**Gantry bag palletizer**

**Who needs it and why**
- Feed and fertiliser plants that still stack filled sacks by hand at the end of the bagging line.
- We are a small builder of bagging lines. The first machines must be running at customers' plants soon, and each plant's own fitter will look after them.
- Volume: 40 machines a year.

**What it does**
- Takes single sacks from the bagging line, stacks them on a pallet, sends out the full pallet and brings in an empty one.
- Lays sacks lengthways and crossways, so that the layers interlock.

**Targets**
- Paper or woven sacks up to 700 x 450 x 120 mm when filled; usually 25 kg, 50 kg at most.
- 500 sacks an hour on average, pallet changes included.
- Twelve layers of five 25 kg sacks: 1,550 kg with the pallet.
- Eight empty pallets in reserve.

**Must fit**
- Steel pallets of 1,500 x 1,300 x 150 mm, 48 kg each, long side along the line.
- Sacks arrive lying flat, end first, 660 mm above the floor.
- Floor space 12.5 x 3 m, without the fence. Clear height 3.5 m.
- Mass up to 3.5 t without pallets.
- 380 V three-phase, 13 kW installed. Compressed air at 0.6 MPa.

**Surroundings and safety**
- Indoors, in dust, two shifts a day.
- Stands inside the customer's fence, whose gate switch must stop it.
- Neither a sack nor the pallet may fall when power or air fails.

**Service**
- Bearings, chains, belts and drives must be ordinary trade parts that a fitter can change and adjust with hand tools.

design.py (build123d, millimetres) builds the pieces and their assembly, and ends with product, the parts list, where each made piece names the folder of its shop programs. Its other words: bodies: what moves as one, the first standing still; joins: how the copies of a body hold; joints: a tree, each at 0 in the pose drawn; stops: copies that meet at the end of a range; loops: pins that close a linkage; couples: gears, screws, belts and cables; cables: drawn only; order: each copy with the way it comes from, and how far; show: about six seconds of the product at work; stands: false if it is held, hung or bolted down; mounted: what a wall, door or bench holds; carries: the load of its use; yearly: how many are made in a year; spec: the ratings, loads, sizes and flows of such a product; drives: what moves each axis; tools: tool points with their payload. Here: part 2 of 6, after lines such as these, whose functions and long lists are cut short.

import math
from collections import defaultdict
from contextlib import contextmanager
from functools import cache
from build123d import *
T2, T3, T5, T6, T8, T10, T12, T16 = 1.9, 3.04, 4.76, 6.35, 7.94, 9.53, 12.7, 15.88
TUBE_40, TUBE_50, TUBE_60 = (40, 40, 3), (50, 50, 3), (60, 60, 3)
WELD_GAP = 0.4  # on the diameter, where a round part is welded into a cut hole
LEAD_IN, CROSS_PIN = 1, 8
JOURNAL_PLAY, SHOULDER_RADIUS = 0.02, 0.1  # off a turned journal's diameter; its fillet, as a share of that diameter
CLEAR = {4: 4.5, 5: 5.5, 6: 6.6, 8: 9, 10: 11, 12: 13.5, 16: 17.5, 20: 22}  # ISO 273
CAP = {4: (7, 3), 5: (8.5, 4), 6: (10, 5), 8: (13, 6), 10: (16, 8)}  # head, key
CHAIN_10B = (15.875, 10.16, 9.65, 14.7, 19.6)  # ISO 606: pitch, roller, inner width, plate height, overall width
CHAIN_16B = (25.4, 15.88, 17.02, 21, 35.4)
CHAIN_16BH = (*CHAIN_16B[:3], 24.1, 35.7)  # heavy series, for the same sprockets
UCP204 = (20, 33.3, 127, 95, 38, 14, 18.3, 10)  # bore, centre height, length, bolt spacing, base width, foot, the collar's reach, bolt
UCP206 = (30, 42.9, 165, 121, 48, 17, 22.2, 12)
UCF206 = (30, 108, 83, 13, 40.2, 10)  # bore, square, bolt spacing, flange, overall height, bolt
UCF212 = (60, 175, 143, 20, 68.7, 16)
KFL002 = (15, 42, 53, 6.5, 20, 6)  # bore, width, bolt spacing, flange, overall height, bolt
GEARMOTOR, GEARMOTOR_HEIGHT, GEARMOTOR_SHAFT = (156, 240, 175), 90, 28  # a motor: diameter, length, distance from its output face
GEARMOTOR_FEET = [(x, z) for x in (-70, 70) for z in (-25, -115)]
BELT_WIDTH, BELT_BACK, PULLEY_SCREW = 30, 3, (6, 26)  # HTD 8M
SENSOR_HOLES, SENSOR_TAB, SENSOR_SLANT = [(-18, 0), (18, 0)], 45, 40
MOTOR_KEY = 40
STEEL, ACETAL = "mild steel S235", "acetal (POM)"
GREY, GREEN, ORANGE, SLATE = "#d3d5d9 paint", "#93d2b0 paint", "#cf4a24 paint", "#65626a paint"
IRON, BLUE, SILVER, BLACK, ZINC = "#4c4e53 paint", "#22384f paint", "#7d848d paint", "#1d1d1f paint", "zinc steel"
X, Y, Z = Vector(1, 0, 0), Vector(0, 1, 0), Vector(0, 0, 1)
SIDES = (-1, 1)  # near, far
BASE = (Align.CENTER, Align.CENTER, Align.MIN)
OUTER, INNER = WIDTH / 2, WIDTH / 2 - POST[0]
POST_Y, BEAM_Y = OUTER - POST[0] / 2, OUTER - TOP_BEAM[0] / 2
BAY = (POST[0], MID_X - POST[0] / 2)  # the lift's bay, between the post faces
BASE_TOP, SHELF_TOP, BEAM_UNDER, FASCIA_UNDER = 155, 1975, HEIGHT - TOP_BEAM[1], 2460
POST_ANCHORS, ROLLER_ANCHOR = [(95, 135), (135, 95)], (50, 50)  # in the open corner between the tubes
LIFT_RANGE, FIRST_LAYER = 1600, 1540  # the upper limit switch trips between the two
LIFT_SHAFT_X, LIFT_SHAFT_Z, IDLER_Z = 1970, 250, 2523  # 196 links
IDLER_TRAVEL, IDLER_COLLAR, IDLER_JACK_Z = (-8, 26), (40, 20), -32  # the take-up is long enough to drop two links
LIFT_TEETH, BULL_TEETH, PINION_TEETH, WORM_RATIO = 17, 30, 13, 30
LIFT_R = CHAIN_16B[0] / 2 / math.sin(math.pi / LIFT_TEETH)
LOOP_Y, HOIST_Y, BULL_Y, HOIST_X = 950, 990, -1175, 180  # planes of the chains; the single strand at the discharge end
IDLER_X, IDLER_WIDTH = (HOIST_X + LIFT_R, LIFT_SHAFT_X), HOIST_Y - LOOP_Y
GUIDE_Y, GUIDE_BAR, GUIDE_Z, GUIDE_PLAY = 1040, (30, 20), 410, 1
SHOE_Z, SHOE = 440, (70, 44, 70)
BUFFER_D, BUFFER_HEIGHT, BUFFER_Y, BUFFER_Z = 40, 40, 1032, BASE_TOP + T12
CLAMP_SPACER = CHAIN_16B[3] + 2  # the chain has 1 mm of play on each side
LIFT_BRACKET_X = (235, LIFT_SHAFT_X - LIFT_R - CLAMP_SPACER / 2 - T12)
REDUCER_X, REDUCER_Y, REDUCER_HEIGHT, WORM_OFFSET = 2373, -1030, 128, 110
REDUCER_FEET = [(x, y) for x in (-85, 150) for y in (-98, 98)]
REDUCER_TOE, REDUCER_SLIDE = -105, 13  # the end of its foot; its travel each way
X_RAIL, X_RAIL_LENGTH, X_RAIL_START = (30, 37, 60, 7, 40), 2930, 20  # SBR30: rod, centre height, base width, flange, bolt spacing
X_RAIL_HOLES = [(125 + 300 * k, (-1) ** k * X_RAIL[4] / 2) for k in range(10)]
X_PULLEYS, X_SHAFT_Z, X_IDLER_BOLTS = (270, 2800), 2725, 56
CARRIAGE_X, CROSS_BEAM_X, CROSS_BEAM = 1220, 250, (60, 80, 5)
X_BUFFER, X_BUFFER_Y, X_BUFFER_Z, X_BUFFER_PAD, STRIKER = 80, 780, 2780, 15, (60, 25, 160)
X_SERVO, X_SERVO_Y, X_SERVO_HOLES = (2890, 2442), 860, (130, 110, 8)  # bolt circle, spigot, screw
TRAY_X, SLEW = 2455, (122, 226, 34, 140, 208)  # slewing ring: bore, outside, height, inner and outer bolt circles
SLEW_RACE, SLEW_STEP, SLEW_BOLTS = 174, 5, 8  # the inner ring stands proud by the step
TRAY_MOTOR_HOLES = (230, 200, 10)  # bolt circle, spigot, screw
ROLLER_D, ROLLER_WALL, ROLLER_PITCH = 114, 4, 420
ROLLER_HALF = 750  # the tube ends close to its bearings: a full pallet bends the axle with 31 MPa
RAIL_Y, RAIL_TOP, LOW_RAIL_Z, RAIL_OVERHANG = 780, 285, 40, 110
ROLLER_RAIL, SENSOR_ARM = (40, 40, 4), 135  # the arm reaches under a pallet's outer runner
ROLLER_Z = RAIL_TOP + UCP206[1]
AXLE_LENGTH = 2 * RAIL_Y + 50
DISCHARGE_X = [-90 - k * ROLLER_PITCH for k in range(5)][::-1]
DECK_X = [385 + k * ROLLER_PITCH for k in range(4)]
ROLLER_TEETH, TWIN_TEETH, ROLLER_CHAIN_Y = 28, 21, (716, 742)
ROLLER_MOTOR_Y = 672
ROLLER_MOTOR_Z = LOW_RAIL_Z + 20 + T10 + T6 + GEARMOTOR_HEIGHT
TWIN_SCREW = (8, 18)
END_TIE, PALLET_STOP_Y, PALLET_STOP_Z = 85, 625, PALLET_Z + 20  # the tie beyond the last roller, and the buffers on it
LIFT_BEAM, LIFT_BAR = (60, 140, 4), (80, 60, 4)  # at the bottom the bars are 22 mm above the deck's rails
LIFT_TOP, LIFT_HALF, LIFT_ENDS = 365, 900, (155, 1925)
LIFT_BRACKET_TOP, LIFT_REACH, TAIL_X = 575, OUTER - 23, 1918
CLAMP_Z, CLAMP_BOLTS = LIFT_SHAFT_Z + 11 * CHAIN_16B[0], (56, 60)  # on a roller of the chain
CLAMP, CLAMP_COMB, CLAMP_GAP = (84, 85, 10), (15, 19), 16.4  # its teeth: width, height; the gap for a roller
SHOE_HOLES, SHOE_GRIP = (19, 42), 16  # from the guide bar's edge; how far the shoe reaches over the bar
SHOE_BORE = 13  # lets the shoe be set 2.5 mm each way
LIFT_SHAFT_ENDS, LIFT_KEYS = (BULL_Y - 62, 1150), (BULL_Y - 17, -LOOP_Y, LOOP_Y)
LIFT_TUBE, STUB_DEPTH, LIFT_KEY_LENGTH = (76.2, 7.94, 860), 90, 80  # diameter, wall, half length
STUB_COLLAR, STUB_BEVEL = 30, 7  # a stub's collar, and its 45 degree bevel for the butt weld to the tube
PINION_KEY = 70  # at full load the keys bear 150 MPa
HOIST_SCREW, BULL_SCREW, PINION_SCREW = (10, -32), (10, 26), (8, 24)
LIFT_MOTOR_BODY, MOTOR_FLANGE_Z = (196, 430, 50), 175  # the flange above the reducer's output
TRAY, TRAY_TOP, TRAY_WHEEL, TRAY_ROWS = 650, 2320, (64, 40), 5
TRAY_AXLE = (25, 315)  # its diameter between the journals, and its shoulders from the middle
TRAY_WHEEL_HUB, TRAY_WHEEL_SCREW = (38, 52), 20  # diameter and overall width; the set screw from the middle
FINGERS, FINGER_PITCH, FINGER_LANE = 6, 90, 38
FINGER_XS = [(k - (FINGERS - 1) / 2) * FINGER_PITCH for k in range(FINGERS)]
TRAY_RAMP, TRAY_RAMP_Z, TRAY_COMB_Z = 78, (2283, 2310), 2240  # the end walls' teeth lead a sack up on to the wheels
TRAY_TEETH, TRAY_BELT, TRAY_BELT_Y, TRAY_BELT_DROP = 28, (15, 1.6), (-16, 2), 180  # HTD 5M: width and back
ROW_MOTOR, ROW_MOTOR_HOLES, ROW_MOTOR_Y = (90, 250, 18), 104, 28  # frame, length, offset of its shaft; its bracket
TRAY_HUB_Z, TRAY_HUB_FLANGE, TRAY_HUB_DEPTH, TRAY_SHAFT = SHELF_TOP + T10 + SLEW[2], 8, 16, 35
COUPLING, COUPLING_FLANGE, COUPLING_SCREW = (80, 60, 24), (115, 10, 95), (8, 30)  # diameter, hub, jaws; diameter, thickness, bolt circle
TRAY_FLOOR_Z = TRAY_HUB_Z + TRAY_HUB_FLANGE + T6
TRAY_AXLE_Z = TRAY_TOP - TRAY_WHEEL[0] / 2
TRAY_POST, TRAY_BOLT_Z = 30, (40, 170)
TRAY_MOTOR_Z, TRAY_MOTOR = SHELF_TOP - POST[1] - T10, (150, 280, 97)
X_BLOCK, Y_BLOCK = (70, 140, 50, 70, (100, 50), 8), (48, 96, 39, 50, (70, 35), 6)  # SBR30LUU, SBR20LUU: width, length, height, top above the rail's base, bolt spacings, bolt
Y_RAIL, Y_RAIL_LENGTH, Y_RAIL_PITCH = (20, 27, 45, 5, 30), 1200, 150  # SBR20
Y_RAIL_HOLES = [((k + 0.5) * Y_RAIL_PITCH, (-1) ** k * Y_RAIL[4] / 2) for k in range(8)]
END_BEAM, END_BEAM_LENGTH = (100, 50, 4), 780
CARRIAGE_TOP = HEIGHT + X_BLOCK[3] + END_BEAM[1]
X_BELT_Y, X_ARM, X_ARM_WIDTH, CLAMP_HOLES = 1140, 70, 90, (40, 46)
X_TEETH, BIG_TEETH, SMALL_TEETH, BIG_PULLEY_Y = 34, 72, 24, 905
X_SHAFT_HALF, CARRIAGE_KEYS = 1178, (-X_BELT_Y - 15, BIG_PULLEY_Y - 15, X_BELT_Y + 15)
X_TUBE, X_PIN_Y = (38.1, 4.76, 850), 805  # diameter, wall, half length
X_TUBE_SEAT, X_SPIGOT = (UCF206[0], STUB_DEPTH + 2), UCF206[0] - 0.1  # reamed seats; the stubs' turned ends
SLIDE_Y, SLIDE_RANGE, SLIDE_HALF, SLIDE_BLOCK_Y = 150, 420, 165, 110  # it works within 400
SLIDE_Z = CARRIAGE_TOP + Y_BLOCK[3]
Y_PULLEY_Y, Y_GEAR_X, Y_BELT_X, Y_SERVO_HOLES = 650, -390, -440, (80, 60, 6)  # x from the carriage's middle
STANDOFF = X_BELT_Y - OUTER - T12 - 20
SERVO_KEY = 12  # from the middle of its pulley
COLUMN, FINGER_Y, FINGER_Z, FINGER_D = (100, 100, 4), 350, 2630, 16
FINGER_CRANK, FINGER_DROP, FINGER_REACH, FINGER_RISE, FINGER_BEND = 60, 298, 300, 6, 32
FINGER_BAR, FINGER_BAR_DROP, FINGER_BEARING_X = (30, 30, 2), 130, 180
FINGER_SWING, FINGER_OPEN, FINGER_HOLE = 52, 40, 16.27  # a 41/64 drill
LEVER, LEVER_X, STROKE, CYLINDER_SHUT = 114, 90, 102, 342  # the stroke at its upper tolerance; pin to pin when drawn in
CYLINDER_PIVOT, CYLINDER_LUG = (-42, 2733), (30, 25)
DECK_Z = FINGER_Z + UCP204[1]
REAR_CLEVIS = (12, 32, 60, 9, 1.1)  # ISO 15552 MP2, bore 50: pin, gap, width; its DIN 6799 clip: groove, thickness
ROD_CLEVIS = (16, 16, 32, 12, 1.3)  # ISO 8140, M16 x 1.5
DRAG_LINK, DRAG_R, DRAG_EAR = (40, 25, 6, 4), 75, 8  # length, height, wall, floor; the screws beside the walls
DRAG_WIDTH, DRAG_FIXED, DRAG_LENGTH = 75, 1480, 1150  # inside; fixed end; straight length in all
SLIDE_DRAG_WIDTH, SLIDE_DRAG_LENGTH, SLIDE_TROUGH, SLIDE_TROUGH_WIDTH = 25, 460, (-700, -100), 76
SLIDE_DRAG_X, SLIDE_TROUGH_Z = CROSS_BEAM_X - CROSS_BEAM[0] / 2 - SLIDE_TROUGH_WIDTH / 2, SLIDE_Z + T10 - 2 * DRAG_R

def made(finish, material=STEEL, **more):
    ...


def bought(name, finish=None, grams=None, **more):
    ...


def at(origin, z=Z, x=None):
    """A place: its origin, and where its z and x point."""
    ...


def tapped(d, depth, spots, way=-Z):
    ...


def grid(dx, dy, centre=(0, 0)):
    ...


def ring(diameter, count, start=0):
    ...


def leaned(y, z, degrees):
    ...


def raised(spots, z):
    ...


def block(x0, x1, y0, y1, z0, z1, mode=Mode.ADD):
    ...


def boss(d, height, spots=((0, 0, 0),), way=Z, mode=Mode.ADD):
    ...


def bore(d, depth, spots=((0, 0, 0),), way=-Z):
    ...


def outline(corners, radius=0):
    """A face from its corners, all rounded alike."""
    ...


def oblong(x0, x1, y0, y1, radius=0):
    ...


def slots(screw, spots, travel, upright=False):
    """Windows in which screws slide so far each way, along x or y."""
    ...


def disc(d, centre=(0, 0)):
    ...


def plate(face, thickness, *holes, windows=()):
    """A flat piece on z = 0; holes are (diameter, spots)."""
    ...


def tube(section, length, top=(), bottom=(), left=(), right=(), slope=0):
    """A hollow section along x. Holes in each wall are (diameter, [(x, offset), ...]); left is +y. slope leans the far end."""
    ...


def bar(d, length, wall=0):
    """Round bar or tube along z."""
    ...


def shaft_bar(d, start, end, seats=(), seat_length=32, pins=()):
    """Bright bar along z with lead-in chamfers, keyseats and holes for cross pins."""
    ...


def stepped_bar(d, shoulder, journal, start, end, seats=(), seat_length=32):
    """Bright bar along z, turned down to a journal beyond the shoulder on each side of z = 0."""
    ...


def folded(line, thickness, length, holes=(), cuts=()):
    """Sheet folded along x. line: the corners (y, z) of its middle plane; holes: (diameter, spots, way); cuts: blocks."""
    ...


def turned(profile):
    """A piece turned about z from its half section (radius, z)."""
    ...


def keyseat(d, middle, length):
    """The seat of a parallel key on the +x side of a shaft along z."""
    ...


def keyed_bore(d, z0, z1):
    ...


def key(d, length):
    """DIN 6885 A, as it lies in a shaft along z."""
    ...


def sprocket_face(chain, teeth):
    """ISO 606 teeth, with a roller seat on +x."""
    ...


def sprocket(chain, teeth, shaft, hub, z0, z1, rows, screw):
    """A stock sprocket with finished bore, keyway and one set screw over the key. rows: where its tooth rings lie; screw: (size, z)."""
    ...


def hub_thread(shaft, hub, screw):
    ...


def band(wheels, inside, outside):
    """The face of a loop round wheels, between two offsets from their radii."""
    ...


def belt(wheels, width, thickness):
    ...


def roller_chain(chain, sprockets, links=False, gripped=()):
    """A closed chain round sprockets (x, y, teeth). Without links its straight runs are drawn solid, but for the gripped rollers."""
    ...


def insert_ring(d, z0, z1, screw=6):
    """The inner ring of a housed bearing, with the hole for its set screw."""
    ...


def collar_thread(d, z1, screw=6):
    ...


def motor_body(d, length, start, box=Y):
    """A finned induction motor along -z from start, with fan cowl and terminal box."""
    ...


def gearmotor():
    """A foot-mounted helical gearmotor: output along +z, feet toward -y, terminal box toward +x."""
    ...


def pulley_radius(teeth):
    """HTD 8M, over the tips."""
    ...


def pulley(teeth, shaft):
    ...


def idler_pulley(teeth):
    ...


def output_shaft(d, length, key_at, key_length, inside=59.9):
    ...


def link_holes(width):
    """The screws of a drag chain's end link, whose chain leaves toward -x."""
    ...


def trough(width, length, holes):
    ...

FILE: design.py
# ---------------------------------------------------------------- pallet roller conveyors
def roller_rail(count):
    holes = [(CLEAR[12], [(RAIL_OVERHANG + k * ROLLER_PITCH + side * UCP206[3] / 2, 0) for k in range(count) for side in SIDES])]
    return tube(ROLLER_RAIL, (count - 1) * ROLLER_PITCH + 2 * RAIL_OVERHANG, top=holes, bottom=holes)


@made(GREY)
def make_discharge_rail():
    return roller_rail(len(DISCHARGE_X))


@made(GREY)
def make_deck_rail():
    return roller_rail(len(DECK_X))


@made(GREY)
def make_roller_leg():
    return tube(TUBE_40, RAIL_TOP - 40 - T6)


@made(GREY)
def make_roller_foot():
    return plate(outline([(-26, -26), (26, -26), (68, 36), (68, 68), (36, 68), (-26, 26)], 5), T6, (CLEAR[12], [ROLLER_ANCHOR]))


@made(GREY)
def make_low_rail():
    return tube(TUBE_40, ROLLER_PITCH - 40)


@made(GREY)
def make_roller_tie():
    return tube(TUBE_40, 2 * RAIL_Y - 40)


@made(GREY)
def make_roller_motor_plate():
    return plate(oblong(-ROLLER_PITCH / 2 - 5, ROLLER_PITCH / 2 + 5, -145, 5, 5), T10, (10, GEARMOTOR_FEET))


@made(ZINC)
def make_motor_packing():
    """Thinner packing lowers the motor, and tensions both its chains."""
    return plate(oblong(-85, 85, -130, -10, 4), T6, (CLEAR[10], GEARMOTOR_FEET), windows=[oblong(-50, 50, -110, -30, 8)])


@made(GREY, "structural steel S355")
def make_pallet_stop():
    return plate(oblong(-30, 30, RAIL_TOP - 36 - PALLET_STOP_Z, 25, 4), T12, (8, [(0, 0)]))


@made(GREY)
def make_sensor_arm():
    return plate(oblong(-SENSOR_ARM, 28, -20, 20, 2), T8, (4, SENSOR_HOLES))


@made(SLATE)
def make_roller_tube():
    return bar(ROLLER_D, 2 * ROLLER_HALF, ROLLER_WALL)


@made(SLATE)
def make_roller_disc():
    return plate(disc(ROLLER_D - 2 * ROLLER_WALL - WELD_GAP), T10, (UCP206[0] + WELD_GAP, [(0, 0)]), (10, [(36, 0)]))


@made(SLATE, "structural steel S355")
def make_roller_axle():
    return bar(UCP206[0], AXLE_LENGTH)


@made(SLATE, "structural steel S355")
def make_roller_sprocket():
    return plate(sprocket_face(CHAIN_10B, ROLLER_TEETH), T8, (ROLLER_D + WELD_GAP, [(0, 0)]))


@bought("helical geared motor 0.75 kW 380 V, 40:1, foot mounted", IRON, 17000)
def make_roller_gearmotor():
    return gearmotor()


@bought("helical geared motor 0.75 kW 380 V, 40:1, foot mounted", "steel", 600)
def make_roller_gearmotor_shaft():
    return output_shaft(GEARMOTOR_SHAFT, 76, 25, MOTOR_KEY)


@bought("twin sprocket 10B, 21 teeth, bore 28 with keyway", "blackened steel", 1800, threads=hub_thread(28, 56, TWIN_SCREW))
def make_twin_sprocket():
    return sprocket(CHAIN_10B, TWIN_TEETH, 28, 56, 5, 76, [y - ROLLER_MOTOR_Y for y in ROLLER_CHAIN_Y], TWIN_SCREW)


def roller_loop(side):
    return roller_chain(CHAIN_10B, [(0, 0, TWIN_TEETH), (side * ROLLER_PITCH / 2, ROLLER_Z - ROLLER_MOTOR_Z, ROLLER_TEETH)])


@bought("roller chain 10B-1, 58 links", "blackened steel", 870)
def make_roller_chain_a():
    return roller_loop(1)


@bought("roller chain 10B-1, 58 links", "blackened steel", 870)
def make_roller_chain_b():
    return roller_loop(-1)


# ---------------------------------------------------------------- lift
@made(ORANGE)
def make_lift_side():
    return tube(LIFT_BEAM, LIFT_ENDS[1] - LIFT_ENDS[0] - 2 * T3)


@made(ORANGE)
def make_lift_end():
    return tube(LIFT_BEAM, 2 * (LIFT_HALF - LIFT_BEAM[0]))


@made(ORANGE)
def make_lift_bar():
    return tube(LIFT_BAR, 2 * (LIFT_HALF - LIFT_BEAM[0]))


@made(ORANGE)
def make_lift_cap():
    return plate(oblong(-29, 29, -69, 69, 7), T3, (5, [(0, -55)]))


def lift_bracket(top, holes):
    low, reach = BUFFER_Z + BUFFER_HEIGHT, LIFT_REACH
    return plate(outline([(LIFT_HALF, LIFT_TOP - 130), (BUFFER_Y - 30, low), (reach, low), (reach, SHOE_Z), (HOIST_Y, top), (LIFT_HALF, top)], 2), T12, *holes)


@made(ORANGE, "structural steel S355")
def make_hoist_bracket():
    return lift_bracket(SHOE_Z + 20, [])


@made(ORANGE, "structural steel S355")
def make_loop_bracket():
    return lift_bracket(LIFT_BRACKET_TOP, [(10, grid(*CLAMP_BOLTS, (LOOP_Y, CLAMP_Z)))])


@made(ORANGE, "structural steel S355")
def make_hoist_shelf():
    edge = BAY[0] + GUIDE_BAR[0]
    return plate(oblong(edge + 2, LIFT_BRACKET_X[0], HOIST_Y - 45, LIFT_REACH, 2), T12, (CLEAR[16], [(HOIST_X, HOIST_Y)]), (8, [(edge + x, GUIDE_Y) for x in SHOE_HOLES]))


@made(ORANGE, "structural steel S355")
def make_loop_shelf():
    edge, root = BAY[1] - GUIDE_BAR[0], LIFT_BRACKET_X[1] + T12
    face = outline([(root, HOIST_Y - 20), (TAIL_X + 40, HOIST_Y - 20), (edge - 30, GUIDE_Y - 22), (edge - 2, GUIDE_Y - 22), (edge - 2, LIFT_REACH), (root, LIFT_REACH)], 2)
    return plate(face, T12, (CLEAR[16], [(TAIL_X, HOIST_Y)]), (8, [(edge - x, GUIDE_Y) for x in SHOE_HOLES]))


@made("#e9e6dc plastic", ACETAL)
def make_guide_shoe():
    """x = 0 is the guide bar's edge; the fork reaches toward -x."""
    length, width, height = SHOE
    with BuildPart() as part:
        block(-SHOE_GRIP, length - SHOE_GRIP, -width / 2, width / 2, 0, height)
        block(-SHOE_GRIP, GUIDE_PLAY, -GUIDE_BAR[1] / 2 - GUIDE_PLAY, GUIDE_BAR[1] / 2 + GUIDE_PLAY, 0, height, Mode.SUBTRACT)
        bore(SHOE_BORE, height, [(x, 0, height) for x in SHOE_HOLES])
    return part.part


@made(ZINC)
def make_shoe_cap():
    return plate(oblong(8, SHOE[0] - SHOE_GRIP, -SHOE[1] / 2, SHOE[1] / 2, 3), T5, (CLEAR[8], [(x, 0) for x in SHOE_HOLES]))


@made("blackened steel", "steel C45")
def make_chain_clamp():
    """Four teeth stand between the chain's rollers and carry a corner of the lift, 4.2 kN."""
    width, height = CLAMP_COMB
    with BuildPart() as part:
        Box(*CLAMP, align=BASE)
        block(-width / 2, width / 2, -CLAMP[1] / 2, CLAMP[1] / 2, -height, 0)
        for y in (k * CHAIN_16B[0] for k in (-1, 0, 1)):
            block(-width, width, y - CLAMP_GAP / 2, y + CLAMP_GAP / 2, -height, 0, Mode.SUBTRACT)
        bore(CLEAR[10], CLAMP[2], raised(grid(*CLAMP_BOLTS), CLAMP[2]))
    return part.part


@made(ZINC)
def make_clamp_spacer():
    """The clamp's bolts are tightened on these, not on the chain."""
    return bar(18, CLAMP_SPACER, 3.5)


@bought("chain anchor bolt M16 for 16B chain", "zinc steel", 260, threads=[{"male": True, "d": 16, "pitch": 2, "from": (0, 0, 0), "to": (0, 0, -70)}])
def make_chain_anchor():
    with BuildPart() as part:
        block(-11, 11, -12.5, 12.5, 0, 36)
        boss(16, 70, way=-Z)
        bore(8.3, 25, [(0, 12.5, 25)], -Y)
    return part.part


@bought("rubber buffer 40 x 40 with M8 stud", "black rubber", 75, threads=[{"male": True, "d": 8, "pitch": 1.25, "from": (0, 0, 0), "to": (0, 0, -12)}])
def make_buffer():
    return turned([(0, -12), (4, -12), (4, 0), (BUFFER_D / 2, 0), (BUFFER_D / 2 - 3, BUFFER_HEIGHT), (0, BUFFER_HEIGHT)])


@bought("cellular polyurethane buffer 40 x 40, 50 J, with M8 stud", "black rubber", 45, threads=[{"male": True, "d": 8, "pitch": 1.25, "from": (0, 0, 0), "to": (0, 0, -12)}])
def make_cellular_buffer():
    return turned([(0, -12), (4, -12), (4, 0), (BUFFER_D / 2, 0), (BUFFER_D / 2, BUFFER_HEIGHT - 4), (BUFFER_D / 2 - 4, BUFFER_HEIGHT), (0, BUFFER_HEIGHT)])


def lift_stub(side, keys):
    """Its collar is butt-welded to the tube through the whole wall; the spigot centres the tube and backs the root."""
    d, seam, tip = UCF212[0], LIFT_TUBE[2], LIFT_TUBE[2] - STUB_DEPTH
    with BuildPart() as part:
        boss(d - JOURNAL_PLAY, abs(LIFT_SHAFT_ENDS[side > 0]) - tip, [side * tip * Z], side * Z)
        chamfer(part.edges().filter_by(GeomType.CIRCLE), LEAD_IN)
        boss(LIFT_TUBE[0], STUB_COLLAR, [side * seam * Z], side * Z)
        rims = lambda z: part.edges().filter_by_position(Axis.Z, side * z - 0.1, side * z + 0.1).sort_by(SortBy.RADIUS)
        chamfer(rims(seam)[-1], STUB_BEVEL)
        chamfer(rims(seam + STUB_COLLAR)[-1], LEAD_IN)
        fillet(rims(seam + STUB_COLLAR)[0], SHOULDER_RADIUS * d)
        for middle in keys:
            keyseat(d, middle, LIFT_KEY_LENGTH)
    return part.part


@made(IRON, "structural steel S355")
def make_near_lift_stub():
    return lift_stub(-1, LIFT_KEYS[:2])


@made(IRON, "structural steel S355")
def make_far_lift_stub():
    return lift_stub(1, LIFT_KEYS[2:])


@made(IRON, "structural steel S355")
def make_lift_torque_tube():
    return bar(LIFT_TUBE[0], 2 * LIFT_TUBE[2], LIFT_TUBE[1])


@bought("parallel key DIN 6885 A 18 x 11 x 80", "steel", 118)
def make_key_60():
    return key(60, LIFT_KEY_LENGTH)


@bought("parallel key DIN 6885 A 12 x 8 x 70", "steel", 50)
def make_key_42():
    return key(42, PINION_KEY)


@bought("twin sprocket 16B, 17 teeth, bore 60 with keyway", "blackened steel", 4600, threads=hub_thread(60, 100, HOIST_SCREW))
def make_hoist_sprocket():
    return sprocket(CHAIN_16B, LIFT_TEETH, 60, 100, -45, IDLER_WIDTH + 8, (0, IDLER_WIDTH), HOIST_SCREW)


@bought("sprocket 16B, 30 teeth, bore 60 with keyway", "#55504e paint", 7900, threads=hub_thread(60, 100, BULL_SCREW))
def make_bull_sprocket():
    return sprocket(CHAIN_16B, BULL_TEETH, 60, 100, -25, 60, (0,), BULL_SCREW)


@bought("sprocket 16B, 13 teeth, bore 42 with keyway", "blackened steel", 1900, threads=hub_thread(42, 72, PINION_SCREW))
def make_lift_pinion():
    return sprocket(CHAIN_16B, PINION_TEETH, 42, 72, -22, 52, (0,), PINION_SCREW)


LIFT_IDLER = "idler sprocket 16B, 17 teeth, with two sealed ball bearings, C0 6.5 kN each, bore 20"


@bought(LIFT_IDLER, "blackened steel", 1600)
def make_idler_sprocket():
    with BuildPart() as part:
        extrude(sprocket_face(CHAIN_16B, LIFT_TEETH), amount=CHAIN_16B[2] * 0.47, both=True)
        boss(70, 28, [(0, 0, -14)])
        bore(34.1, 28, [(0, 0, 14)])
    return part.part


@bought(LIFT_IDLER, "steel", 180)
def make_idler_race():
    return turned([(10.05, -IDLER_WIDTH / 2), (17, -IDLER_WIDTH / 2), (17, IDLER_WIDTH / 2), (10.05, IDLER_WIDTH / 2)])


@made(ZINC)
def make_idler_spacer():
    return bar(34, IDLER_WIDTH, 6.5)


@made(ZINC)
def make_idler_collar():
    return bar(*IDLER_COLLAR, 9.5)


@bought("roller chain 16B-1, 196 links", "blackened steel", 13400)
def make_lift_chain():
    return roller_chain(CHAIN_16B, [(0, 0, LIFT_TEETH), (IDLER_Z - LIFT_SHAFT_Z, 0, LIFT_TEETH)], True)


HOIST_ENDS = (SHOE_Z + 65 + LIFT_RANGE, LIFT_SHAFT_Z)  # the heights between which the hoist chain never leaves its path


@bought("roller chain 16B-1, 259 links, open, with a pin at each end", "blackened steel", 17700)
def make_hoist_chain():
    """x is up and y along the line. Its straight runs are drawn solid."""
    _, roller, inner, height, width = CHAIN_16B
    first, second, driver = Vector(IDLER_Z, IDLER_X[0]), Vector(IDLER_Z, IDLER_X[1]), Vector(LIFT_SHAFT_Z, LIFT_SHAFT_X)
    wraps = ((first, -Y, X), (second, X, Y), (driver, Y, -X), (driver, -X, -Y))  # quarter turns: centre, from, to

    def edge(radius):
        last, edges = Vector(HOIST_ENDS[0], first.Y - radius), []
        for centre, a, b in wraps:
            edges += [Edge.make_line(last, centre + a * radius)] if (last - centre - a * radius).length > 1 else []
            edges.append(Edge.make_tangent_arc(centre + a * radius, b, last := centre + b * radius))
        return edges

    inside, outside = edge(LIFT_R - height / 2), edge(LIFT_R + height / 2)
    plates = Face(Wire(inside + outside + [Edge.make_line(inside[k] @ t, outside[k] @ t) for k, t in ((0, 0), (-1, 1))]))
    seats = [Vector(p) for p in ring(2 * LIFT_R, LIFT_TEETH)]
    with BuildPart() as part:
        with BuildSketch():
            add(plates)
            for centre in (first, second, driver):
                add(disc(2 * (LIFT_R + height), tuple(centre)[:2]), mode=Mode.SUBTRACT)
            with Locations(*[centre + p for centre, a, b in wraps for p in seats if p.dot(a) >= 0 and p.dot(b) > roller / 2]):
                Circle(roller / 2)
        extrude(amount=inner / 2, both=True)
        for side in SIDES:
            extrude(Pos(0, 0, side * inner / 2) * plates, amount=(width - inner) / 2, dir=side * Z)
    return part.part


REDUCER_Z = BASE_TOP + T12 + REDUCER_HEIGHT


@bought("roller chain 16BH-1, heavy series, 80 kN, 54 links", "blackened steel", 4270)
def make_reducer_chain():
    return roller_chain(CHAIN_16BH, [(0, 0, BULL_TEETH), (REDUCER_Z - LIFT_SHAFT_Z, LIFT_SHAFT_X - REDUCER_X, PINION_TEETH)], True)


WORM_GEAR = "worm gearbox, 110 mm centres, 30:1, 250 mm motor flange, taper roller output bearings for 12 kN overhung"  # the chain pulls 9.5 kN
MOTOR_BOLTS = ring(215, 4, 45)


@bought(WORM_GEAR, "#2c4f45 paint", 30000, threads=tapped(12, 16, [(WORM_OFFSET + x, MOTOR_FLANGE_Z, z) for x, z in MOTOR_BOLTS], -Y))
def make_lift_reducer():
    """Output along z, worm upright along y."""
    with BuildPart() as part:
        block(REDUCER_TOE, 170, -REDUCER_HEIGHT, 16 - REDUCER_HEIGHT, -113, 113)
        extrude(oblong(-108, 165, -REDUCER_HEIGHT, 125, 22), amount=66, both=True)
        boss(190, 152, [(0, 0, -76)])
        boss(110, 176, [(0, 0, -88)])
        boss(118, MOTOR_FLANGE_Z + REDUCER_HEIGHT - 10, [(WORM_OFFSET, 10 - REDUCER_HEIGHT, 0)], Y)
        boss(250, 16, [(WORM_OFFSET, MOTOR_FLANGE_Z, 0)], -Y)
        for y in range(-80, 101, 36):
            block(95, 172, y - 3, y + 3, -74, 74)  # cooling ribs
        boss(22, 12, [(-40, 125, 0)], Y)  # oil filler
        bore(164, 44, [(0, 0, 22)])
        bore(42.1, 150, [(0, 0, 88)])
        bore(60.1, MOTOR_FLANGE_Z + 90, [(WORM_OFFSET, MOTOR_FLANGE_Z, 0)], -Y)
        bore(180, 4, [(WORM_OFFSET, MOTOR_FLANGE_Z, 0)], -Y)
        bore(12, 16, [(WORM_OFFSET + x, MOTOR_FLANGE_Z, z) for x, z in MOTOR_BOLTS], -Y)
        bore(CLEAR[12], 16, [(x, -REDUCER_HEIGHT, z) for x, z in REDUCER_FEET], Y)
    return part.part


@bought(WORM_GEAR, "steel", 8000)
def make_worm_wheel():
    reach = REDUCER_Y - BULL_Y
    with BuildPart() as part:
        boss(42, reach + 54 + 60, [(0, 0, -60)])
        boss(2 * WORM_OFFSET - 61, 42, [(0, 0, -21)])
        keyseat(42, reach + 15, PINION_KEY)
    return part.part


@bought(WORM_GEAR, "steel", 4800)
def make_worm():
    """Along z from the motor's flange; its hollow end takes the motor shaft."""
    with BuildPart() as part:
        boss(60, MOTOR_FLANGE_Z + 80, [(0, 0, 8)])
        keyed_bore(28, 8, 60.1)
    return part.part


LIFT_MOTOR = "three-phase brake motor 4 kW 380 V, 1440 rpm, IEC 112 B5, with 40 N m spring brake and encoder"


@bought(LIFT_MOTOR, SILVER, 42000)
def make_lift_motor():
    with BuildPart() as part:
        boss(250, 14, way=-Z)
        boss(179.9, 3.5)
        boss(150, 50, way=-Z)
        motor_body(*LIFT_MOTOR_BODY, X)
        bore(28.1, 64, [(0, 0, 4)])
        bore(CLEAR[12], 14, raised(MOTOR_BOLTS, 0))
    return part.part


@bought(LIFT_MOTOR, "steel", 500)
def make_lift_motor_shaft():
    return output_shaft(28, 60, 36, MOTOR_KEY)


# ---------------------------------------------------------------- turning tray
TRAY_ROW_X = [(k - TRAY_ROWS // 2) * FINGER_PITCH for k in range(TRAY_ROWS)]
TRAY_INSIDE = TRAY / 2 - T8
TRAY_POST_X, TRAY_POST_Y = TRAY / 2 - T3 - TRAY_POST / 2, TRAY_INSIDE - TRAY_POST / 2
TRAY_WHEEL_Y = [s * k * FINGER_PITCH for s in SIDES for k in (1, 2, 3)]  # the pulley takes the middle place
SLEW_NAME = "four-point ball slewing ring 122 x 226 x 34, sealed"
TRAY_DRIVE = "cycloidal geared motor 0.75 kW 380 V, 43:1, flange mounted, with brake and encoder"


@bought(SLEW_NAME, "blackened steel", 3300)
def make_slewing_outer_ring():
    height = SLEW[2] - SLEW_STEP
    with BuildPart() as part:
        boss(SLEW[1], height)
        bore(SLEW_RACE + 0.1, height, way=Z)
        bore(CLEAR[8], height, raised(ring(SLEW[4], SLEW_BOLTS), height))
        bore(14, 8.6, raised(ring(SLEW[4], SLEW_BOLTS), height))
    return part.part


@bought(SLEW_NAME, "steel", 2400, threads=tapped(8, SLEW[2] - SLEW_STEP, raised(ring(SLEW[3], SLEW_BOLTS), SLEW[2])))
def make_slewing_inner_ring():
    with BuildPart() as part:
        boss(SLEW_RACE, SLEW[2] - SLEW_STEP, [(0, 0, SLEW_STEP)])
        bore(SLEW[0], SLEW[2], way=Z)
        bore(8, SLEW[2], raised(ring(SLEW[3], SLEW_BOLTS), SLEW[2]))
    return part.part


@bought(TRAY_DRIVE, "#33302f paint", 12000)
def make_tray_reducer():
    circle, spigot, screw = TRAY_MOTOR_HOLES
    with BuildPart() as part:
        boss(260, 16, way=-Z)
        boss(spigot, 4)
        boss(100, 60)
        boss(170, 85, way=-Z)
        bore(TRAY_SHAFT + 0.1, 120, [(0, 0, 60)])
        bore(CLEAR[screw], 16, raised(ring(circle, 6, 30), 0))
    return part.part


@bought(TRAY_DRIVE, SILVER, 13000)
def make_tray_motor():
    with BuildPart() as part:
        boss(180, 12, [(0, 0, -85)], -Z)
        motor_body(*TRAY_MOTOR, Y)
    return part.part


COUPLING_Z = TRAY_HUB_Z - TRAY_HUB_DEPTH - COUPLING_FLANGE[1] - COUPLING[2] - COUPLING[1]
TRAY_KEY_Z = COUPLING_Z + COUPLING_SCREW[1] - TRAY_MOTOR_Z


@bought(TRAY_DRIVE, "steel", 1500)
def make_tray_motor_shaft():
    return output_shaft(TRAY_SHAFT, TRAY_KEY_Z + 30, TRAY_KEY_Z, 56)


@bought("parallel key DIN 6885 A 10 x 8 x 56", "steel", 33)
def make_key_35():
    return key(TRAY_SHAFT, 56)


def jaw(turn, span, grow=0):
    """The section of a jaw coupling's claw, so many degrees wide."""
    inner, outer = COUPLING[0] * 0.3, COUPLING[0] / 2 + grow
    a, b, c, d, e, f = [leaned(r, 0, turn + k * span / 2) for r, ks in ((outer, (-1, 0, 1)), (inner, (1, 0, -1))) for k in ks]
    return Face(Wire([Edge.make_three_point_arc(a, b, c), Edge.make_line(c, d), Edge.make_three_point_arc(d, e, f), Edge.make_line(f, a)]))


@bought("jaw coupling hub, size 38, bore 35 with keyway", "blackened steel", 1900, threads=hub_thread(TRAY_SHAFT, COUPLING[0], COUPLING_SCREW))
def make_coupling_hub():
    d, length, gap = COUPLING
    with BuildPart() as part:
        boss(d, length)
        for k in range(4):
            extrude(jaw(90 * k, 24), amount=length + gap - 3)
        keyed_bore(TRAY_SHAFT, 0, length)
        bore(COUPLING_SCREW[0], d / 2, [(d / 2, 0, COUPLING_SCREW[1])], -X)
    return part.part


@bought("jaw coupling spider, size 38, 98 Shore A, 325 N m", "#b3261e rubber", 60, material="TPU")
def make_coupling_spider():
    """It takes up what the two welded plates are out of line: 0.3 mm and 1 degree."""
    with BuildPart() as part:
        with BuildSketch():
            add(disc(COUPLING[0]))
            add(disc(38), mode=Mode.SUBTRACT)
            for k in range(8):
                add(jaw(45 * k, 24, 1), mode=Mode.SUBTRACT)
        extrude(amount=COUPLING[2])
    return part.part


@bought("jaw coupling flange, size 38, 115 x 6 holes on 95", "blackened steel", 950)
def make_coupling_flange():
    """Its face on z = 0; the claws hang below."""
    d, thickness, circle = COUPLING_FLANGE
    with BuildPart() as part:
        boss(d, thickness, way=-Z)
        for k in range(4):
            extrude(jaw(45 + 90 * k, 24), amount=-thickness - COUPLING[2] + 3)
        bore(38, thickness)
        bore(CLEAR[8], thickness, raised(ring(circle, 6), 0))
    return part.part


HUB_SPIGOT, HUB_RIM, HUB_PILOT = SLEW[0] / 2 - 0.03, 82.5, 30
TRAY_HUB = [(0, -TRAY_HUB_DEPTH), (HUB_SPIGOT - 1, -TRAY_HUB_DEPTH), (HUB_SPIGOT, 1 - TRAY_HUB_DEPTH), (HUB_SPIGOT, 0)]  # half section
TRAY_HUB += [(HUB_RIM, 0), (HUB_RIM, TRAY_HUB_FLANGE), (HUB_PILOT, TRAY_HUB_FLANGE), (HUB_PILOT, 13), (HUB_PILOT - 1, 14), (0, 14)]


@made("blackened steel", "steel C45")
def make_tray_hub():
    with BuildPart() as part:
        add(turned(TRAY_HUB))
        bore(CLEAR[8], TRAY_HUB_FLANGE, raised(ring(SLEW[3], SLEW_BOLTS), TRAY_HUB_FLANGE))
        bore(8, TRAY_HUB_DEPTH + TRAY_HUB_FLANGE, raised(ring(COUPLING_FLANGE[2], 6), TRAY_HUB_FLANGE))
    return part.part


TRAY_WINDOWS = grid(360, 360)


@made(GREY)
def make_tray_floor():
    face = oblong(-TRAY / 2, TRAY / 2, -TRAY_INSIDE, TRAY_INSIDE, 2)
    return plate(face, T6, (2 * HUB_PILOT + 0.3, [(0, 0)]), (CLEAR[8], ring(SLEW[3], SLEW_BOLTS)), (140, TRAY_WINDOWS))


@made(GREY)
def make_tray_post():
    with BuildPart() as part:
        block(0, 2 * TRAY_BOLT_Z[0] + TRAY_BOLT_Z[1] - TRAY_BOLT_Z[0], -TRAY_POST / 2, TRAY_POST / 2, -TRAY_POST / 2, TRAY_POST / 2)
        bore(8, TRAY_POST, [(z, 0, TRAY_POST / 2) for z in TRAY_BOLT_Z])
    return part.part


KFL_HOLES = ring(KFL002[2], 2, 45)  # turned, so that the bearing fits between two lanes


@made(GREY)
def make_tray_side():
    """The fingers sweep through its wide slots; the axles drop into the narrow ones."""
    top, axis, half = TRAY_TOP - 6 - TRAY_FLOOR_Z, TRAY_AXLE_Z - TRAY_FLOOR_Z, KFL002[0] / 2 + 1
    lanes = [oblong(x - FINGER_LANE / 2, x + FINGER_LANE / 2, top - 95, top + 20, 6) for x in FINGER_XS]
    seats = [oblong(x - half, x + half, axis - half, top + 20, half - 0.1) for x in TRAY_ROW_X]
    bolts = [(s * TRAY_POST_X, z) for s in SIDES for z in TRAY_BOLT_Z]
    bearings = [(row + x, axis + z) for row in TRAY_ROW_X for x, z in KFL_HOLES]
    return plate(oblong(-TRAY / 2, TRAY / 2, 0, top, 3), T8, (6, bearings), (CLEAR[8], bolts), windows=lanes + seats)


@made(GREY)
def make_tray_end():
    """y = 0 is its outer face; the teeth lean inward, along y."""
    knee, tip = (z - TRAY_FLOOR_Z for z in TRAY_RAMP_Z)
    lanes = [(TRAY_INSIDE + x - FINGER_LANE / 2, TRAY_INSIDE + x + FINGER_LANE / 2, -5, TRAY_RAMP + 5, TRAY_COMB_Z - TRAY_FLOOR_Z, tip + 5) for x in FINGER_XS]
    return folded([(T3 / 2, 0), (T3 / 2, knee), (TRAY_RAMP, tip)], T3, 2 * TRAY_INSIDE, cuts=lanes)

@made("steel", "steel C45")
def make_tray_axle():
    """Thick between its bearings, because the toothed belts pull at its middle."""
    return stepped_bar(*TRAY_AXLE, KFL002[0], -TRAY / 2 - KFL002[4], TRAY / 2 + KFL002[4])


def axle_hub_thread(shaft):
    return tapped(6, (TRAY_WHEEL_HUB[0] - shaft) / 2, [(TRAY_WHEEL_HUB[0] / 2, 0, TRAY_WHEEL_SCREW)], -X)


def axle_hub(shaft):
    d, width = TRAY_WHEEL_HUB
    Cylinder(d / 2, width)
    bore(shaft + 0.04, width, [(0, 0, width / 2)])
    bore(6, d / 2, [(d / 2, 0, TRAY_WHEEL_SCREW)], -X)


@bought("polyurethane drive wheel 64 x 40 on an aluminium hub, bore 25", "#3c3c40 rubber", 200, threads=axle_hub_thread(TRAY_AXLE[0]))
def make_tray_wheel():
    with BuildPart() as part:
        boss(*TRAY_WHEEL, [(0, 0, -TRAY_WHEEL_HUB[1] / 2)])
        chamfer(part.edges().filter_by(GeomType.CIRCLE), 2)
        axle_hub(TRAY_AXLE[0])
    return part.part


TRAY_PULLEY_R = TRAY_TEETH * 2.5 / math.pi - 0.57


def twin_pulley(shaft):
    rings = [ring(2 * (TRAY_PULLEY_R - depth), TRAY_TEETH, shift * 360 / TRAY_TEETH) for depth, shift in ((0, 0), (0, 0.3), (2.1, 0.45), (2.1, 0.85))]
    half = (TRAY_BELT_Y[1] - TRAY_BELT_Y[0]) / 2
    with BuildPart() as part:
        extrude(Pos(0, 0, TRAY_BELT_Y[0] + half) * outline([p for tooth in zip(*rings) for p in tooth]), amount=2 * half, both=True)
        boss(2 * TRAY_PULLEY_R + 6, 1.6, [(0, 0, TRAY_BELT_Y[0] + k * half - 0.8) for k in (-1, 1, 3)])  # flanges
        axle_hub(shaft)
    return part.part


@bought("twin timing pulley HTD 5M-15, 28 teeth, bore 25", "aluminium", 130, threads=axle_hub_thread(TRAY_AXLE[0]))
def make_tray_pulley():
    return twin_pulley(TRAY_AXLE[0])


@bought("twin timing pulley HTD 5M-15, 28 teeth, bore 15", "aluminium", 170, threads=axle_hub_thread(KFL002[0]))
def make_row_motor_pulley():
    return twin_pulley(KFL002[0])


def tray_belt(centres):
    return belt([(0, 0, TRAY_PULLEY_R), (centres, 0, TRAY_PULLEY_R)], *TRAY_BELT)


@bought("timing belt HTD 5M-15, 320 long", "black rubber", 20)
def make_row_belt():
    return tray_belt(FINGER_PITCH)


@bought("timing belt HTD 5M-15, 500 long", "black rubber", 30)
def make_row_motor_belt():
    return tray_belt(TRAY_BELT_DROP)


@bought("KFL002 self-aligning flange bearing", "aluminium", 60)
def make_tray_bearing_outer():
    d, width, spacing, flange, height, screw = KFL002
    with BuildPart() as part:
        with BuildSketch():
            for x, y in KFL_HOLES:
                add(band([(0, 0, width / 2), (x, y, 7)], -4, 0).without_holes())
        extrude(amount=flange)
        boss(width - 4, height - 7)
        bore(1.5 * d + 0.1, height, way=Z)
        bore(CLEAR[screw], flange, raised(KFL_HOLES, flange))
        bore(CAP[screw][0] + 1, height, raised(KFL_HOLES, flange), Z)
    return part.part


@bought("KFL002 self-aligning flange bearing", "steel", 35, threads=collar_thread(KFL002[0], KFL002[4], 4))
def make_tray_bearing_inner():
    return insert_ring(KFL002[0], 1, KFL002[4], 4)


ROW_DRIVE = "geared motor 120 W 380 V, 9:1, 90 mm frame, with spring brake"
ROW_MOTOR_SPOTS = [(x, y - ROW_MOTOR[2]) for x, y in ring(ROW_MOTOR_HOLES, 4, 45)]


@bought(ROW_DRIVE, SILVER, 5300, threads=tapped(6, 12, raised(ROW_MOTOR_SPOTS, 0)))
def make_row_gearmotor():
    frame, length, offset = ROW_MOTOR
    with BuildPart() as part:
        extrude(oblong(-frame / 2, frame / 2, -offset - frame / 2, frame / 2 - offset, 5), amount=-75)
        boss(frame - 2, length, [(0, -offset, 0)], -Z)
        block(frame / 2 - 8, frame / 2 + 28, -offset - 25, 25 - offset, -165, -105)  # terminal box
        boss(34, 5)
        bore(KFL002[0] + 0.1, 45, [(0, 0, 5)])
        bore(6, 12, raised(ROW_MOTOR_SPOTS, 0))
    return part.part


@bought(ROW_DRIVE, "steel", 110)
def make_row_gearmotor_shaft():
    return turned([(0, -39.9), (KFL002[0] / 2, -39.9), (KFL002[0] / 2, 41), (KFL002[0] / 2 - 1, 42), (0, 42)])


@made(GREY)
def make_row_motor_bracket():
    face = oblong(-55, 55, TRAY_FLOOR_Z + TRAY_BELT_DROP - TRAY_AXLE_Z, 38, 3)
    return plate(face, T6, windows=slots(6, ROW_MOTOR_SPOTS, 4, True) + [oblong(-18, 18, -22, 22, 17.9)])  # they tension the belt


# ---------------------------------------------------------------- carriage, cross slide and gripper
def supported_rail(size, length, holes, screw):
    rod, height, width, flange, _ = size
    with BuildPart() as part:
        with BuildSketch(Plane.YZ):
            half = [(width / 2, 0), (width / 2, flange), (rod * 0.42, flange), (rod * 0.18, height)]
            add(outline(half + [(-y, z) for y, z in half[::-1]]))
            add(disc(rod, (0, height)))
        extrude(amount=length)
        bore(CLEAR[screw], flange, raised(holes, flange))
    return part.part


def ball_bush_block(size, rail):
    """Its top face on z = 0."""
    width, length, height, top, spacings, screw = size
    with BuildPart() as part:
        block(-length / 2, length / 2, -width / 2, width / 2, -height, 0)
        bore(rail[0] + 0.06, length, [(length / 2, 0, rail[1] - top)], -X)
        block(-length / 2, length / 2, -rail[0] * 0.38, rail[0] * 0.38, -height, rail[1] - top, Mode.SUBTRACT)
        bore(screw, 2 * screw, raised(grid(*spacings), 0))
    return part.part


X_GUIDE = "linear guide SBR30, supported rail 2930 with two long blocks, self-aligning ball bushes, C 5 kN each"  # 385 N a block: 32,000 km


@bought(X_GUIDE, "#6f7075 steel", 19000)
def make_carriage_rail():
    return supported_rail(X_RAIL, X_RAIL_LENGTH, X_RAIL_HOLES, 6)


@bought(X_GUIDE, "aluminium", 1260, threads=tapped(8, 16, raised(grid(*X_BLOCK[4]), 0)))
def make_carriage_block():
    return ball_bush_block(X_BLOCK, X_RAIL)


Y_GUIDE = "linear guide SBR20, supported rail 1200 with two long blocks, self-aligning ball bushes, C 3 kN each"


@bought(Y_GUIDE, "steel", 4000)
def make_cross_rail():
    return supported_rail(Y_RAIL, Y_RAIL_LENGTH, Y_RAIL_HOLES, 5)


@bought(Y_GUIDE, "aluminium", 400, threads=tapped(6, 12, raised(grid(*Y_BLOCK[4]), 0)))
def make_cross_block():
    return ball_bush_block(Y_BLOCK, Y_RAIL)


X_BLOCK_HOLES = [p for s in SIDES for p in grid(*X_BLOCK[4], (s * CROSS_BEAM_X, 0))]
Y_BLOCK_HOLES = [p for centre in grid(2 * CROSS_BEAM_X, 2 * SLIDE_BLOCK_Y) for p in grid(*Y_BLOCK[4][::-1], centre)]
CROSS_HALF = BEAM_Y - END_BEAM[0] / 2
Y_PULLEY_Z = SLIDE_Z + T10 + BELT_BACK + pulley_radius(SMALL_TEETH)
X_BELT_TOP = X_SHAFT_Z + pulley_radius(X_TEETH) + BELT_BACK


@made(ORANGE)
def make_carriage_end():
    """The screws go in through the top wall and clamp the bottom one."""
    spots = [(END_BEAM_LENGTH / 2 + x, y) for x, y in X_BLOCK_HOLES]
    return tube(END_BEAM, END_BEAM_LENGTH, top=[(15, spots)], bottom=[(CLEAR[8], spots)])


@made(ORANGE)
def make_carriage_cap():
    return plate(oblong(-49, 49, -24, 24, 7), T3)


@made(ORANGE)
def make_carriage_beam():
    return tube(CROSS_BEAM, 2 * CROSS_HALF, top=[(5, [(CROSS_HALF - Y_RAIL_LENGTH / 2 + x, y) for x, y in Y_RAIL_HOLES])])


@made(ORANGE)
def make_carriage_striker():
    with BuildPart() as part:
        Box(*STRIKER, align=(Align.CENTER, Align.MIN, Align.MAX))
    return part.part


@made(ORANGE)
def make_chain_bracket():
    return plate(oblong(-5, CROSS_BEAM_X + 20, -DRAG_WIDTH / 2 - 24, DRAG_WIDTH / 2 + 24, 4), T5, (5, link_holes(DRAG_WIDTH)))


@made(ORANGE)
def make_slide_trough():
    return trough(SLIDE_TROUGH_WIDTH, SLIDE_TROUGH[1] - SLIDE_TROUGH[0], [(SLIDE_TROUGH[1] + SLIDE_HALF - x, y) for x, y in link_holes(SLIDE_DRAG_WIDTH)])


def end_link(width):
    length, height, wall, floor = DRAG_LINK
    half, holes = width / 2 + wall, link_holes(width)
    with BuildPart() as part:
        extrude(oblong(0, length, holes[0][1] - 6, holes[1][1] + 6, 3), amount=floor)
        block(0, length, -half, half, 0, height)
        block(0, length, -width / 2, width / 2, floor, height - floor, Mode.SUBTRACT)
        bore(CLEAR[5], floor, raised(holes, floor))
    return part.part


X_DRAG, Y_DRAG = "drag chain 17 x 75, R75, 1390 long, with end links", "drag chain 17 x 25, R75, 700 long, with end links"


@bought(X_DRAG, "#26282c plastic", 45, material="PA6")
def make_drag_chain_fixed_end():
    return end_link(DRAG_WIDTH)


@bought(X_DRAG, "#26282c plastic", 45, material="PA6")
def make_drag_chain_moving_end():
    return end_link(DRAG_WIDTH)


@bought(Y_DRAG, "#26282c plastic", 25, material="PA6")
def make_slide_chain_fixed_end():
    return end_link(SLIDE_DRAG_WIDTH)


@bought(Y_DRAG, "#26282c plastic", 25, material="PA6")
def make_slide_chain_moving_end():
    return end_link(SLIDE_DRAG_WIDTH)


@made(ORANGE)
def make_belt_arm():
    reach = X_BELT_Y - OUTER
    holes = [(CLEAR[6], raised(grid(*CLAMP_HOLES, (X_ARM_WIDTH / 2, reach)), T8 / 2), Z)]
    return folded([(T8 / 2, CARRIAGE_TOP - 12 - X_BELT_TOP), (T8 / 2, T8 / 2), (reach + 36, T8 / 2)], T8, X_ARM_WIDTH, holes)


@made(ORANGE)
def make_outrigger():
    return tube(TUBE_40, -Y_GEAR_X - CROSS_BEAM_X - CROSS_BEAM[0] / 2)


def pulley_stand(*holes, windows=()):
    low = CARRIAGE_TOP - 58 - Y_PULLEY_Z
    return plate(outline([(-28, low), (28, low), (44, -44), (44, 44), (-44, 44), (-44, -44)], 4), T10, *holes, windows=windows)


@made(ORANGE)
def make_cross_motor_stand():
    return pulley_stand((Y_SERVO_HOLES[1] + 0.4, [(0, 0)]), (CLEAR[6], ring(Y_SERVO_HOLES[0], 4, 45)))


@made(ORANGE)
def make_cross_idler_stand():
    return pulley_stand(windows=[oblong(-12.5, 12.5, -6.5, 6.5, 6.4)])  # the slot tensions the belt


@made(ZINC)
def make_cross_idler_spacer():
    return bar(25, Y_GEAR_X - T10 - Y_BELT_X - 20, 6)


@made(ORANGE)
def make_slide_stop():
    return plate(oblong(-25, 25, -60, 20, 2), T12, (8, [(0, 0)]))


@made(IRON)
def make_idler_plate():
    return plate(oblong(-48, 48, -42, 42, 8), T12, (12, [(0, 0)]), windows=slots(8, grid(X_IDLER_BOLTS, X_IDLER_BOLTS), 4.5))


@made(ZINC)
def make_idler_standoff():
    return bar(40, STANDOFF, 13.5)


@made(ZINC)
def make_servo_shim():
    """It takes the gearhead's spigot, so that the drive can slide on its hanger."""
    return plate(oblong(-62, 62, -62, 62, 8), T5, (X_SERVO_HOLES[1] + 0.5, [(0, 0)]), (CLEAR[8], ring(X_SERVO_HOLES[0], 4, 45)))


def carriage_stub(side, keys):
    tip = side * (X_TUBE[2] - STUB_DEPTH)
    spigot = at(Z * tip, side * Z) * bar(X_SPIGOT + 4, X_TUBE_SEAT[1], 2)
    with BuildPart() as part:
        add(shaft_bar(UCF206[0], *sorted((tip, side * X_SHAFT_HALF)), keys, pins=[side * X_PIN_Y]))
        add(spigot, mode=Mode.SUBTRACT)
    return part.part


@made("steel", "steel C45")
def make_near_carriage_stub():
    return carriage_stub(-1, CARRIAGE_KEYS[:1])


@made("steel", "steel C45")
def make_far_carriage_stub():
    return carriage_stub(1, CARRIAGE_KEYS[1:])


@made(GREY)
def make_carriage_torque_tube():
    d, wall, half = X_TUBE
    with BuildPart() as part:
        boss(d, 2 * half, [(0, 0, -half)])
        bore(d - 2 * wall, 2 * half, [(0, 0, half)])
        for s in SIDES:
            bore(*X_TUBE_SEAT, [(0, 0, s * half)], -s * Z)
            bore(CROSS_PIN, d, [(d / 2, 0, s * X_PIN_Y)], -X)
    return part.part


@bought("spring pin ISO 8752 8 x 40", "blackened steel", 9)
def make_spring_pin():
    return bar(CROSS_PIN, 40, 1.5)


@bought("timing pulley HTD 8M-30, 34 teeth, bore 30 with keyway", "blackened steel", 1400, threads=hub_thread(30, 54, PULLEY_SCREW))
def make_belt_pulley():
    return pulley(X_TEETH, 30)


@bought("timing pulley HTD 8M-30, 72 teeth, bore 30 with keyway", "blackened steel", 4800, threads=hub_thread(30, 54, PULLEY_SCREW))
def make_big_pulley():
    return pulley(BIG_TEETH, 30)


@bought("timing pulley HTD 8M-30, 24 teeth, bore 28 with keyway", "blackened steel", 650, threads=hub_thread(28, 52, PULLEY_SCREW))
def make_servo_pulley():
    return pulley(SMALL_TEETH, 28)


@bought("timing pulley HTD 8M-30, 24 teeth, bore 19 with keyway", "aluminium", 280, threads=hub_thread(19, 43, PULLEY_SCREW))
def make_cross_pulley():
    return pulley(SMALL_TEETH, 19)


@bought("parallel key DIN 6885 A 6 x 6 x 32", "steel", 8)
def make_key_19():
    return key(19, 32)


def pulley_race():
    return turned([(6.05, -20), (12, -20), (12, 20), (6.05, 20)])


@bought("idler pulley HTD 8M-30, 34 teeth, with ball bearings, bore 12", "blackened steel", 1400)
def make_belt_idler():
    return idler_pulley(X_TEETH)


@bought("idler pulley HTD 8M-30, 34 teeth, with ball bearings, bore 12", "steel", 100)
def make_belt_idler_race():
    return pulley_race()


@bought("idler pulley HTD 8M-30, 24 teeth, with ball bearings, bore 12", "aluminium", 250)
def make_cross_idler():
    return idler_pulley(SMALL_TEETH)


@bought("idler pulley HTD 8M-30, 24 teeth, with ball bearings, bore 12", "steel", 100)
def make_cross_idler_race():
    return pulley_race()


@bought("steel-corded polyurethane timing belt HTD 8M-30, endless, 5336 long", "#e4e2da plastic", 600, material="TPU")
def make_carriage_belt():  # teeth left off
    return belt([(x, 0, pulley_radius(X_TEETH)) for x in X_PULLEYS], BELT_WIDTH, BELT_BACK)


@bought("timing belt HTD 8M-30, 992 long", "black rubber", 170)
def make_servo_belt():
    return belt([(X_PULLEYS[1], X_SHAFT_Z, pulley_radius(BIG_TEETH)), (*X_SERVO, pulley_radius(SMALL_TEETH))], BELT_WIDTH, BELT_BACK)


@bought("steel-corded polyurethane timing belt HTD 8M-30, endless, 2792 long", "#e4e2da plastic", 320, material="TPU")
def make_cross_belt():
    return belt([(s * Y_PULLEY_Y, 0, pulley_radius(SMALL_TEETH)) for s in SIDES], BELT_WIDTH, BELT_BACK)


@bought("belt clamp plate HTD 8M-30", "aluminium", 120, threads=tapped(6, 12, raised(grid(*CLAMP_HOLES), 0)))
def make_belt_clamp():
    with BuildPart() as part:
        block(-33, 33, -30, 30, -12, 0)
        for k in range(-3, 4):
            block(8 * k - 2.5, 8 * k + 2.5, -16, 16, -3.4, 0, Mode.SUBTRACT)
        bore(6, 12, raised(grid(*CLAMP_HOLES), 0))
    return part.part


def planetary(square, length, spigot, circle, screw, shaft):
    with BuildPart() as part:
        extrude(oblong(-square / 2, square / 2, -square / 2, square / 2, 8), amount=-length * 0.3)
        boss(square - 4, length, way=-Z)
        extrude(Pos(0, 0, -length) * oblong(-square / 2, square / 2, -square / 2, square / 2, 8), amount=length * 0.3)
        boss(spigot, 4)
        bore(shaft + 0.1, 64, [(0, 0, 4)])
        bore(screw, 2 * screw, raised(ring(circle, 4, 45), 0))
    return part.part


def servo(square, length, start):
    with BuildPart() as part:
        block(-square / 2, square / 2, -square / 2, square / 2, -start - length * 0.8, -start)
        chamfer(part.edges().filter_by(Axis.Z), square * 0.14)
        boss(square * 0.85, length, [(0, 0, -start)], -Z)  # encoder cap
        boss(square * 0.24, square * 0.2, [(square * 0.42, 0, -start - length * f) for f in (0.5, 0.9)], X)  # power and encoder sockets
    return part.part


X_DRIVE = "servo motor 2 kW 380 V, 3000 rpm, with absolute encoder and 3:1 planetary gearhead"
Y_DRIVE = "servo motor 0.75 kW 380 V, 3000 rpm, with absolute encoder and 5:1 planetary gearhead"


@bought(X_DRIVE, "aluminium", 6500, threads=tapped(8, 16, raised(ring(X_SERVO_HOLES[0], 4, 45), 0)))
def make_carriage_gearhead():
    return planetary(124, 130, X_SERVO_HOLES[1], X_SERVO_HOLES[0], 8, 28)


@bought(X_DRIVE, BLACK, 9000)
def make_carriage_servo():
    return servo(130, 220, 130)


@bought(X_DRIVE, "steel", 620)
def make_carriage_servo_shaft():
    return output_shaft(28, 80, BIG_PULLEY_Y - X_SERVO_Y + SERVO_KEY, MOTOR_KEY)


@bought(Y_DRIVE, "aluminium", 2100, threads=tapped(6, 12, raised(ring(Y_SERVO_HOLES[0], 4, 45), 0)))
def make_cross_gearhead():
    return planetary(80, 85, Y_SERVO_HOLES[1], Y_SERVO_HOLES[0], 6, 19)


@bought(Y_DRIVE, BLACK, 2900)
def make_cross_servo():
    return servo(80, 150, 85)


@bought(Y_DRIVE, "steel", 300)
def make_cross_servo_shaft():
    return output_shaft(19, 85, Y_GEAR_X - Y_BELT_X + 15, 32)


VALVE_X, CYLINDER_PORTS = 160, (42, 218)
VALVE_HOLES = [(VALVE_X + s * 40, 0) for s in SIDES]
HOSE_HOLES = [(s * LEVER_X, s * y) for s in SIDES for y in (20, 135)]
SLIDE_LINK_HOLES = [(SLIDE_DRAG_X + y, x - SLIDE_HALF) for x, y in link_holes(SLIDE_DRAG_WIDTH)]


@made(ORANGE)
def make_slide_plate():
    side, tongue = CROSS_BEAM_X + 35, Y_BELT_X - 38
    face = outline([(side, -SLIDE_HALF), (side, SLIDE_HALF), (-side, SLIDE_HALF), (-side, 60), (tongue, 38), (tongue, -38), (-side, -60), (-side, -SLIDE_HALF)], 8)
    return plate(face, T10, (CLEAR[6], Y_BLOCK_HOLES + grid(*CLAMP_HOLES[::-1], (Y_BELT_X, 0))), (5, VALVE_HOLES + SLIDE_LINK_HOLES), (24, HOSE_HOLES), (60, [(0, 0)]))


@made(GREY)
def make_gripper_column():
    return tube(COLUMN, SLIDE_Z - DECK_Z - T10)


FINGER_BOLTS = [(x, y + s * UCP204[3] / 2) for x, y in grid(2 * FINGER_BEARING_X, 2 * FINGER_Y) for s in SIDES]


@made(GREY)
def make_gripper_deck():
    a, b, reach, waist = FINGER_BEARING_X - 28, FINGER_BEARING_X + 28, FINGER_Y + 66, 135
    half = [(b, -reach), (b, reach), (a, reach), (a - 20, waist), (20 - a, waist), (-a, reach)]
    return plate(outline(half + [(-x, -y) for x, y in half], 8), T10, (10, FINGER_BOLTS), (60, [(0, 0)]))


@made(GREY)
def make_cylinder_lug():
    """It fills the rear clevis; the pin runs along x."""
    width, depth = CYLINDER_LUG
    with BuildPart() as part:
        block(-width / 2, width / 2, -depth / 2, depth / 2, DECK_Z + T10 - CYLINDER_PIVOT[1], 14)
        bore(REAR_CLEVIS[0], width, [(width / 2, 0, 0)], -X)
    return part.part


@made(GREY, "structural steel S355")
def make_finger_shaft():
    return shaft_bar(UCP204[0], 0, 2 * FINGER_BEARING_X + 44)


FINGER_BAR_LENGTH = (FINGERS - 1) * FINGER_PITCH + 50
ARM_FOOT = FINGER_BAR[1] / 2 - FINGER_BAR_DROP


@made(GREY, "structural steel S355")
def make_finger_bar():
    holes = [(FINGER_HOLE, [(FINGER_BAR_LENGTH / 2 + x, 0) for x in FINGER_XS])]
    return tube(FINGER_BAR, FINGER_BAR_LENGTH, top=holes, bottom=holes)


LEVER_EYE = leaned(0, LEVER, -FINGER_SWING / 2)


ARM_HEEL = [(FINGER_CRANK - 12, ARM_FOOT), (FINGER_CRANK + 12, ARM_FOOT)]


@made(GREY, "structural steel S355")
def make_finger_arm():
    return plate(outline([*ARM_HEEL, (23, 14), (10, 24), (-14, 20), (-24, -6)], 1), T10, (UCP204[0] + WELD_GAP, [(0, 0)]))


@made(GREY, "structural steel S355")
def make_finger_lever():
    tip = [leaned(y, LEVER + z, -FINGER_SWING / 2) for y, z in ((17, 9), (9, 17), (-9, 17), (-17, 9))]
    return plate(outline([*ARM_HEEL, (32, 0), *tip, (-24, 4), (-22, -12)], 1), T12, (UCP204[0] + WELD_GAP, [(0, 0)]), (ROD_CLEVIS[0], [LEVER_EYE]))


FINGER_TOP = ARM_FOOT + 3
FINGER_CORNER = FINGER_BEND * math.tan(math.radians(45 + FINGER_RISE / 2))
